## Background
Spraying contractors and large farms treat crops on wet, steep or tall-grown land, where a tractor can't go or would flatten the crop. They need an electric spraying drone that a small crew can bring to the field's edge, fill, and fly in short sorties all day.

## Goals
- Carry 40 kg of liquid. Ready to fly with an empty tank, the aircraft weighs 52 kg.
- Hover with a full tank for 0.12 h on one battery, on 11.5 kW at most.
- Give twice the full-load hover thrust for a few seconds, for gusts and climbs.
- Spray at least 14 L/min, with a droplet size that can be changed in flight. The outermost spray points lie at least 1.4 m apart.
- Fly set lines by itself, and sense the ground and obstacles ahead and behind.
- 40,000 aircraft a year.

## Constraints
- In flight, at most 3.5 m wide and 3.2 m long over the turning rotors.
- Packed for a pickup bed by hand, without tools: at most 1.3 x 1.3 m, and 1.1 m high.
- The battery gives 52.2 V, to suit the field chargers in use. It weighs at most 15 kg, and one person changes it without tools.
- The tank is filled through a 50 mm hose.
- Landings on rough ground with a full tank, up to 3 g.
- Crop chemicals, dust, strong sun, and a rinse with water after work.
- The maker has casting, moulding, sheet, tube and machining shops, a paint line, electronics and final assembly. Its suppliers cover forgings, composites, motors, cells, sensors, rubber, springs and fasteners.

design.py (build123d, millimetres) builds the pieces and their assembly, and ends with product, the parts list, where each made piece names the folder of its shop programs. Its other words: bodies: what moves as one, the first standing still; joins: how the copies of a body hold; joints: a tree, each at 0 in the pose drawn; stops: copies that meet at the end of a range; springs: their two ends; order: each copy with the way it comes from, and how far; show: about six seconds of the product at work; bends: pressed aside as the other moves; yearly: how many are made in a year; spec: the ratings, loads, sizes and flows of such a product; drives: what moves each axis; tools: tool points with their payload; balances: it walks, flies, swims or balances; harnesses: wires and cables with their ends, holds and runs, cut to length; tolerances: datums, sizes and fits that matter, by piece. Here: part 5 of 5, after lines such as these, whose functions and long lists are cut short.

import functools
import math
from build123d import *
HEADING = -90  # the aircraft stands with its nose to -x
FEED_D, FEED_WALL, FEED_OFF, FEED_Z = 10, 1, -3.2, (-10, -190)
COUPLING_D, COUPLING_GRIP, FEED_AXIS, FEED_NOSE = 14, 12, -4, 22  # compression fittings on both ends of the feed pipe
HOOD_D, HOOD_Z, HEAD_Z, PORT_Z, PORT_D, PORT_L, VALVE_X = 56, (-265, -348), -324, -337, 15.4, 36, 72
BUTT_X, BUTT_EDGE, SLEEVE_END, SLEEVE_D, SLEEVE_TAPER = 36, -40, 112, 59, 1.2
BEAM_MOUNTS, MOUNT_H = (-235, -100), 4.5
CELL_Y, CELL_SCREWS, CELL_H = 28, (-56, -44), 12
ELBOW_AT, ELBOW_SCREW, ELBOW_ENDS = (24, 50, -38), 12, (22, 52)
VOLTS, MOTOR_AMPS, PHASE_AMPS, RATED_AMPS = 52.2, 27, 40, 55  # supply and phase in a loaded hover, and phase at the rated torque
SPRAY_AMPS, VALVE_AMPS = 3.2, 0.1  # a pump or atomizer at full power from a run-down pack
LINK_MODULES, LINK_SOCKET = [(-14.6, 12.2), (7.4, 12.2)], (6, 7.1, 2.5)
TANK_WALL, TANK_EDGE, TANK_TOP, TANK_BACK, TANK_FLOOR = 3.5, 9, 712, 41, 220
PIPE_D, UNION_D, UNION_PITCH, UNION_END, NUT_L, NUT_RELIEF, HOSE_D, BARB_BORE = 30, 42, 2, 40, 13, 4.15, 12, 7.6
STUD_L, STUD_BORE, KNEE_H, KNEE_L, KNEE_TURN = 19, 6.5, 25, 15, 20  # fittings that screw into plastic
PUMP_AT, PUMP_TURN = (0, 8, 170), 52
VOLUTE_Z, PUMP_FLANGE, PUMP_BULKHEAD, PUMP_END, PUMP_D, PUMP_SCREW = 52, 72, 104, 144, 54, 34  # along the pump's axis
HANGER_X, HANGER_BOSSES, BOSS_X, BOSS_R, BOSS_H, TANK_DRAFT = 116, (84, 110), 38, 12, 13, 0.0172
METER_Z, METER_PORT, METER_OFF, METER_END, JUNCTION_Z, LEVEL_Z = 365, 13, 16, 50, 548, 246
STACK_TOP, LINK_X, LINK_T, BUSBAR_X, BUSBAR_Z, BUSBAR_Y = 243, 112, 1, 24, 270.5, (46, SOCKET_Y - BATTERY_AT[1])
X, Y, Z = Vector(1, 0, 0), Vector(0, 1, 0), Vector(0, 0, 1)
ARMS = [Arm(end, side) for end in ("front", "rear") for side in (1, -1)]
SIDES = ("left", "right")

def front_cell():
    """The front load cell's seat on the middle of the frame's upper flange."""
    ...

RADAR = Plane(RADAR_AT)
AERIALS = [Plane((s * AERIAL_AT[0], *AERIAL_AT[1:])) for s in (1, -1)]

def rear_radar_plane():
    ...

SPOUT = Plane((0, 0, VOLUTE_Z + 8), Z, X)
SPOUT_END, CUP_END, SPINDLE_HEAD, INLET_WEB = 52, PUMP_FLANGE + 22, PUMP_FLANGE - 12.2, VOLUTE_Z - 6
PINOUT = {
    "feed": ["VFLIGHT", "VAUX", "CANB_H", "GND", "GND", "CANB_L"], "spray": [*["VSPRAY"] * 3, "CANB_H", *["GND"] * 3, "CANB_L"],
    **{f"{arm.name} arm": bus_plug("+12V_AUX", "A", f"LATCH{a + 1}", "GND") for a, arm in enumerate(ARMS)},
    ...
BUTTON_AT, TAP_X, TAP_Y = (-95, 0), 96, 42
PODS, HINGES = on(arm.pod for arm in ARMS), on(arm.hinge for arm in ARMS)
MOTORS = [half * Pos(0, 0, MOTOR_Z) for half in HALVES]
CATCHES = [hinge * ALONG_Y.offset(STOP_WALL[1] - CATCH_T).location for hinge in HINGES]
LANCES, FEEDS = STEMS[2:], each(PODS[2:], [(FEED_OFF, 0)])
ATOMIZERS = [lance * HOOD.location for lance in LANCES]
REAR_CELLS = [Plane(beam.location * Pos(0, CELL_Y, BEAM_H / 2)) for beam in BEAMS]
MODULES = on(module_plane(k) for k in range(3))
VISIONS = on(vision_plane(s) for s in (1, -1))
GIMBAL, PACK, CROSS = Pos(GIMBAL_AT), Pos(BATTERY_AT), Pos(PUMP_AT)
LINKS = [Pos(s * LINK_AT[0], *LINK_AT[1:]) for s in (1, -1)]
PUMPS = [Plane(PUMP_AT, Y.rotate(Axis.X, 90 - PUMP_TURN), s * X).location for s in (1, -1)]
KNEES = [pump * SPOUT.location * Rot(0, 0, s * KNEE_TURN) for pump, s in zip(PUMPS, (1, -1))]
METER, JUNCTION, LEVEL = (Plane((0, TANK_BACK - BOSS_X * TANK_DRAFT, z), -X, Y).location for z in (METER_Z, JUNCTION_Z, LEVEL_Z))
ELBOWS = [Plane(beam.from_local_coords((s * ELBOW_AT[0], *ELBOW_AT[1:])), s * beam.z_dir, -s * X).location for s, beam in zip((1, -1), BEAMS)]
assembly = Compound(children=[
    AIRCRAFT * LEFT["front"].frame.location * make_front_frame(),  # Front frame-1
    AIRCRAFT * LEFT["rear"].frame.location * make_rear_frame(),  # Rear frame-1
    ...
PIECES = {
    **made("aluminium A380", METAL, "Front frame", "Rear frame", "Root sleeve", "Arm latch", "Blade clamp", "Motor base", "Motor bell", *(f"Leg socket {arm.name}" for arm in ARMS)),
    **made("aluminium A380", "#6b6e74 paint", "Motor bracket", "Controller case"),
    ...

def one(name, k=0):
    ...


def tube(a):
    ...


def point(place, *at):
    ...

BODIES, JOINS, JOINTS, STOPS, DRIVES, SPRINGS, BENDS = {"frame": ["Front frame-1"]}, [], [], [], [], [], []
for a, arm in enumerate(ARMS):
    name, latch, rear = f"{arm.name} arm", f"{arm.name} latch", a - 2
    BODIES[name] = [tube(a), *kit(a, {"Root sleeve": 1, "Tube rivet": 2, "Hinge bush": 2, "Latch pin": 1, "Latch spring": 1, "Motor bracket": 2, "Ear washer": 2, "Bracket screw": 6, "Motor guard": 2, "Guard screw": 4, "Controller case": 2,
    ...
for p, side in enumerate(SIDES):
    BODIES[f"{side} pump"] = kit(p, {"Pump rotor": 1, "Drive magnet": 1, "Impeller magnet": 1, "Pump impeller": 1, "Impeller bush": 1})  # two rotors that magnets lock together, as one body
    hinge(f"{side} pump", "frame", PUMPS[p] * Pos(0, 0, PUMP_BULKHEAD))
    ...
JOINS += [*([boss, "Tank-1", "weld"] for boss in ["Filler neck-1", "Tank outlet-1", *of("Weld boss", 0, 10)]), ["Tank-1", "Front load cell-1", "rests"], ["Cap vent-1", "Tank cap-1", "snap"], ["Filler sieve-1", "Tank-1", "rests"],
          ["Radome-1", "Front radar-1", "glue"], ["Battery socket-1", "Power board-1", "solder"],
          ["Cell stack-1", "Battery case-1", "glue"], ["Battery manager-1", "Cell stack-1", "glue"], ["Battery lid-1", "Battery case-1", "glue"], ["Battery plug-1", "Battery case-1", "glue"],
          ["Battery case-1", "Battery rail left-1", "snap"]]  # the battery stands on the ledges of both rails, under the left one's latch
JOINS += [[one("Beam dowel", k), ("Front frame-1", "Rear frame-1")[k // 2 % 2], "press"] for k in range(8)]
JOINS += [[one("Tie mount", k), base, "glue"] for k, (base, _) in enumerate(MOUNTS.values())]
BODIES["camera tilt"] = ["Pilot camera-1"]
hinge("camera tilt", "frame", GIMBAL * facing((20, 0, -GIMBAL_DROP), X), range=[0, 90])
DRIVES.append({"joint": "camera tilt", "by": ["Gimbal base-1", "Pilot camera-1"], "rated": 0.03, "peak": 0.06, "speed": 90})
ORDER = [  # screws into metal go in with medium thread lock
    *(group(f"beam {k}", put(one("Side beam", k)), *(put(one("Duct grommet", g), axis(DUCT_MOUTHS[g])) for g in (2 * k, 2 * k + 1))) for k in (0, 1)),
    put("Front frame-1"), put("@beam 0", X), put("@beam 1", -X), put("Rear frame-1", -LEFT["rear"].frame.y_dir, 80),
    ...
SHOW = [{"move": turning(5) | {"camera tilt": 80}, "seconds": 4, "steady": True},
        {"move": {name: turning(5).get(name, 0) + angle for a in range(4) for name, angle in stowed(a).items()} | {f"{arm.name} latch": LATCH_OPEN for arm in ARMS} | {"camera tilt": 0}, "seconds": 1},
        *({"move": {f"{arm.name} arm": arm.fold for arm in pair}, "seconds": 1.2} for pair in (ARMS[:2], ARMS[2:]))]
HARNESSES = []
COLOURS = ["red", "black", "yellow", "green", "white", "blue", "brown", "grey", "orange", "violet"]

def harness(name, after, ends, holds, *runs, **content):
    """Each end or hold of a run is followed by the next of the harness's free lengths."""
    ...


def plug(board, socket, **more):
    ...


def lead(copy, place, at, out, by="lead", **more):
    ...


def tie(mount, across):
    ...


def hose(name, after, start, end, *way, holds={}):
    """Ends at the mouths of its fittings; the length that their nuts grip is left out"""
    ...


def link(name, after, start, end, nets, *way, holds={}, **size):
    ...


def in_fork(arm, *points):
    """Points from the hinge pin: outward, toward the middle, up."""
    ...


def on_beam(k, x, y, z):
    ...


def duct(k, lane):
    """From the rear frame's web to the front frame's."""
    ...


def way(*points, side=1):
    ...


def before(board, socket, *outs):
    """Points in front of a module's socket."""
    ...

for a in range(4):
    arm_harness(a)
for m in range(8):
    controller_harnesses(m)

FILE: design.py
for k, side in enumerate(SIDES):
    front, back, s, pod = ARMS[k], ARMS[k + 2], ARMS[k].side, PODS[k + 2]
    port = lambda end: lead("Flow meter-1", METER, (-s * METER_PORT, end * METER_END, METER_OFF), end * Y, "fitting")
    hose(f"{side} pump hose", "Flow meter-1", lead(one("Pump elbow", k), KNEES[k], (-KNEE_L, 0, SPOUT_END + KNEE_H), -X, "fitting"), port(-1), *way((24, 66, 234), (13, 66, 262), side=s))
    hose(f"{side} tank hose", "@tank", port(1), lead(one("Hose union", k), ELBOWS[k], (0, 0, ELBOW_ENDS[1]), Z, "fitting"))
    hose(f"{side} arm hose", tube(k + 2), lead(one("Hose union", k), ELBOWS[k], (0, ELBOW_ENDS[0], 0), Y, "fitting", after=f"@arm {k + 2}"), lead(one("Feed elbow", k), FEEDS[k], (-FEED_NOSE, 0, FEED_AXIS), -X, "fitting"),
         on_beam(k, 25, 140, -34), *in_fork(back, (-19, 25, -10), (-14, -14, -8)), point(HINGES[k + 2], BUTT_X, 0, -9 * back.up), point(pod, -400, 0, -10))
    hose(f"{side} lance hose", one("Solenoid valve", k), lead(one("Feed coupling", k), FEEDS[k], (0, 0, FEED_Z[1] - COUPLING_GRIP), -Z, "fitting"),
         lead(one("Solenoid valve", k), LANCES[k], (VALVE_X, 0, -318), Z, "fitting"), point(LANCES[k], 30, 0, -255))
    harness(f"{side} valve lead", one("Solenoid valve", k), {"a": lead(one("Solenoid valve", k), LANCES[k], (VALVE_X + 9.5, 0, -324), Z), "b": lead(one("Atomizer motor", k), ATOMIZERS[k], (-20.5, 0, HEAD_Z + 25), Vector(-0.85, 0, 0.5))}, {},
            ["a", point(LANCES[k], VALVE_X + 12, 0, -294), "b"], wires=[[f"+52V_DISC_{side.upper()}", "a.1", "b.1", "AWG24 silicone red", 0.1], [f"VALVE_{side.upper()}", "a.2", "b.2", "AWG24 silicone black", 0.1]])
    harness(f"{side} satellite aerial", "@arm 3", {"a": lead(one("Satellite aerial", k), AERIALS[k].location, (0, 0, -10), -Z, "SMA", after="@tail cover"), "b": plug("Radio", f"{side} satellite aerial", exit=s * X)}, {},
            ["a", *way((150, 280, 630), (135, 322, 600), side=s), *in_fork(back, (-60, -25, 18), (-40, 5, -8)), *duct(k, "coax"), *in_fork(front, (-60, 5, 16), (-90, 5, 18)), *way((0, -352, 508)) * (1 - k), "b"],
            cables=[{"kind": "coax RG178", "d": 1.8, "from": "a", "to": "b"}])
    x, y = LINK_MODULES[1 - k]
    harness(f"{side} link aerial", "@nose tray", {"a": lead(one("Link aerial", k), LINKS[k], (0, 0, 8), Z),
                                                   "b": lead("Radio board-1", MODULES[2] * Pos(x, y), LINK_SOCKET, Z, "U.FL", exit=s * X, keyed="length")}, {},
            ["a", *way((104, -422, 462), side=s), *way((-30, -380, 500) if s > 0 else (-115, -370, 500)), "b"], cables=[{"kind": "coax 1.13", "d": 1.13, "from": "a", "to": "b"}])
    link(f"{side} vision", "Distribution board-1", plug("Distribution", f"{side} vision"), lead(one("Vision module", k), VISIONS[k], (0, 0, 0), -Z), PINOUT["left vision"],
         *way((78, -468, 476), (128, -455, 476), side=s), amps=0.5)
    link(f"{side} load cell", "Spray board-1", plug("Spray", f"{side} cell"), lead(one("Rear load cell", k), REAR_CELLS[k].location, (0, CELL_SCREWS[0] - 6, 4), -Y), PINOUT[f"{side} cell"],
         *before("Spray", f"{side} cell", 60), *way((80 - 45 * k, -422, 530)), *way((112, -385, 536), (160, -320, 524), side=s), "front", "back",
         holds={name: tie(f"{side} beam {y}", 4) for name, y in zip(("front", "back"), BEAM_MOUNTS)}, amps=0.02)

link("front load cell", "Spray board-1", plug("Spray", "front cell"), lead("Front load cell-1", front_cell().location, (0, CELL_SCREWS[0] - 6, 4), -Y), PINOUT["front cell"],
     *before("Spray", "front cell", 60), *way((40, -428, 520), (4, -400, 538)), amps=0.02)
trunk = lambda k: [*way((114, 248, 627), (128, 282, 622), (114, 328, 598), side=ARMS[k].side), *in_fork(ARMS[k + 2], (-75, -30, -18), (-52, 8, -12)), *duct(k, "trunk"), *in_fork(ARMS[k], (-66, 0, -18))]
link("spray feed", "@power board", plug("Power", "spray"), plug("Spray", "spray"), PINOUT["spray"], *trunk(0), *way((122, -392, 486), (88, -410, 490)), *before("Spray", "spray", 45), mm2=0.75, amps=4.3)
link("nose feed", "@power board", plug("Power", "feed"), plug("Distribution", "feed"), PINOUT["feed"], *trunk(1), *way((-80, -405, 484)), mm2=0.25, amps=0.8)
link("rear radar", "@tail tray", plug("Power", "rear radar"), lead("Rear radar-1", rear_radar_plane().location, (0, 0, 0), -Z), PINOUT["rear radar"], *way((0, 312, 636), (0, 333, 602), (0, 312, 560)), amps=0.7)
link("avionics link", "@nose tray", plug("Distribution", "avionics"), plug("Avionics", "avionics"), PINOUT["avionics"], *way((0, -414, 478)), amps=0.2)
link("radio link", "@nose tray", plug("Distribution", "radio"), plug("Radio", "radio"), PINOUT["radio"], *way((-48, -414, 478)), amps=0.7)
link("pilot camera", "@nose tray", plug("Radio", "camera"), lead("Gimbal base-1", GIMBAL, (0, -3, 0), Vector(0, 0.6, 0.8)), PINOUT["camera"],
     *way((-50, -400, 488), (-22, -424, 466), (-14, -405, 434), (-4, -422, 418)), amps=0.35)
link("front radar", "@nose tray", plug("Distribution", "front radar"), lead("Front radar-1", RADAR.location, (0, 0, 0), -Z), PINOUT["front radar"], *way((-40, -480, 492)), amps=0.9)
link("tank cable", "Spray board-1", plug("Spray", "tank"), lead("Tank junction-1", JUNCTION, (-27, -19, 13), -X, "push-pull 10", after="@tank"), PINOUT["tank"],
     *before("Spray", "tank", 50), *way((108, -432, 474), (138, -405, 442), (146, -330, 440)), "front", "back", *way((165, 10, 492), (130, 46, 496)),
     holds={name: tie(f"under beam {y}", 7) for name, y in zip(("front", "back"), BEAM_MOUNTS)}, mm2=0.34, amps=SPRAY_AMPS)
junction = lambda x, *by, **more: lead("Tank junction-1", JUNCTION, (x, -30, 9), -Y, *by, **more)
for k, (side, s) in enumerate(zip(SIDES, (1, -1))):
    link(f"{side} pump lead", "Tank junction-1", lead(one("Pump motor", k), PUMPS[k], (20.5, 0, PUMP_END - 9), X), junction(-19 * s, "M8 3", fitted_in_place=True, keyed="length"),
         [f"+52V_PUMP_{side.upper()}", "GND", f"PUMP_{side.upper()}"], "hanger", *way((100, 50, 345), (50, 50, 435), side=s),
         holds={"hanger": {"tie": one("Pump hanger", k), "at": Vector(s * (HANGER_X + 5), TANK_BACK + 17.7, PUMP_AT[2] + 60), "along": Z}}, mm2=0.34, amps=SPRAY_AMPS)
link("flow meter lead", "Tank junction-1", lead("Flow meter-1", METER, (0, 36, 6), Y), junction(-6), ["+12V_TANK", "GND", "FLOW_LEFT", "FLOW_RIGHT"], amps=0.2)
link("level sensor lead", "Tank junction-1", lead("Level sensor-1", LEVEL, (14, 12, 6), Y), junction(6), ["+12V_TANK", "GND", "LEVEL"], *way((-55, 44, 340), (-45, 44, 420)), amps=0.02)
harness("cell taps", "Battery manager-1", {"a": lead("Cell stack-1", PACK, (124, TAP_Y, STACK_TOP), Z, row=Y, pitch=1.3),
                                           "b": lead("Battery manager-1", PACK, (TAP_X, TAP_Y, STACK_TOP + 12), X, "JST GH 15", row=Y)}, {}, ["a", "b"],
        wires=[[f"TAP{k}", f"a.{k + 1}", f"b.{k + 1}", f"AWG26 PTFE {'white' if k else 'black'}", 0.2] for k in range(15)])
harness("battery data", "Battery plug-1", {"a": lead("Battery plug-1", PACK, (0, BUSBAR_Y[1], BUSBAR_Z), Z), "b": lead("Battery manager-1", PACK, (0, BUSBAR_Y[0], STACK_TOP + 16), Z, "JST GH 2", row=X)}, {},
        ["a", point(PACK, 0, 70, BUSBAR_Z + 7), "b"], wires=[[net, f"a.{k}", f"b.{k}", f"AWG26 PTFE {COLOURS[k + 1]}", 0.02] for k, net in enumerate(("CANB_H", "CANB_L"), 1)])


def headed(item):
    """Points and directions, turned from the aircraft's axes into the product's."""
    if isinstance(item, dict):
        return {key: headed(value) for key, value in item.items()}
    return [headed(value) for value in item] if isinstance(item, list) else item.rotate(Axis.Z, HEADING) if isinstance(item, Vector) else item


FULL_THRUST = 460  # newtons at each arm, twice what a hover with 92 kg takes
product = {
    "name": "Agricultural spraying drone",
    "yearly": 40000,
    "pieces": PIECES, "bodies": BODIES, "joins": JOINS, "joints": headed(JOINTS), "stops": STOPS, "springs": headed(SPRINGS), "drives": DRIVES, "order": headed(ORDER), "show": SHOW,
    "bends": BENDS,
    "tolerances": {"together": [["Side beam", "Front frame"], ["Side beam", "Rear frame"]]},  # a stepped reamer finishes the dowel holes once the frame is screwed up in its jig
    "tools": [{"on": "Tank-1", "at": headed(Vector(0, -100, 450)), "payload_kg": 40}],
    "harnesses": headed(HARNESSES),
    "balances": True,
    "spec": {"grams": 52000, "volts": VOLTS, "watts": 11500, "run_hours": 0.12,
             "loads": headed([{"on": one("Motor base", 2 * a), "newtons": FULL_THRUST, "way": arm.pod.z_dir, "at": MOTORS[2 * a].position} for a, arm in enumerate(ARMS)]),
             "flows": headed([{"of": "water", "bar": 2, "in": point(CROSS, 0, 0, UNION_END), "out": point(pump * SPOUT.location, 0, 0, SPOUT_END - 2), "bore": 4} for pump in PUMPS])},
}
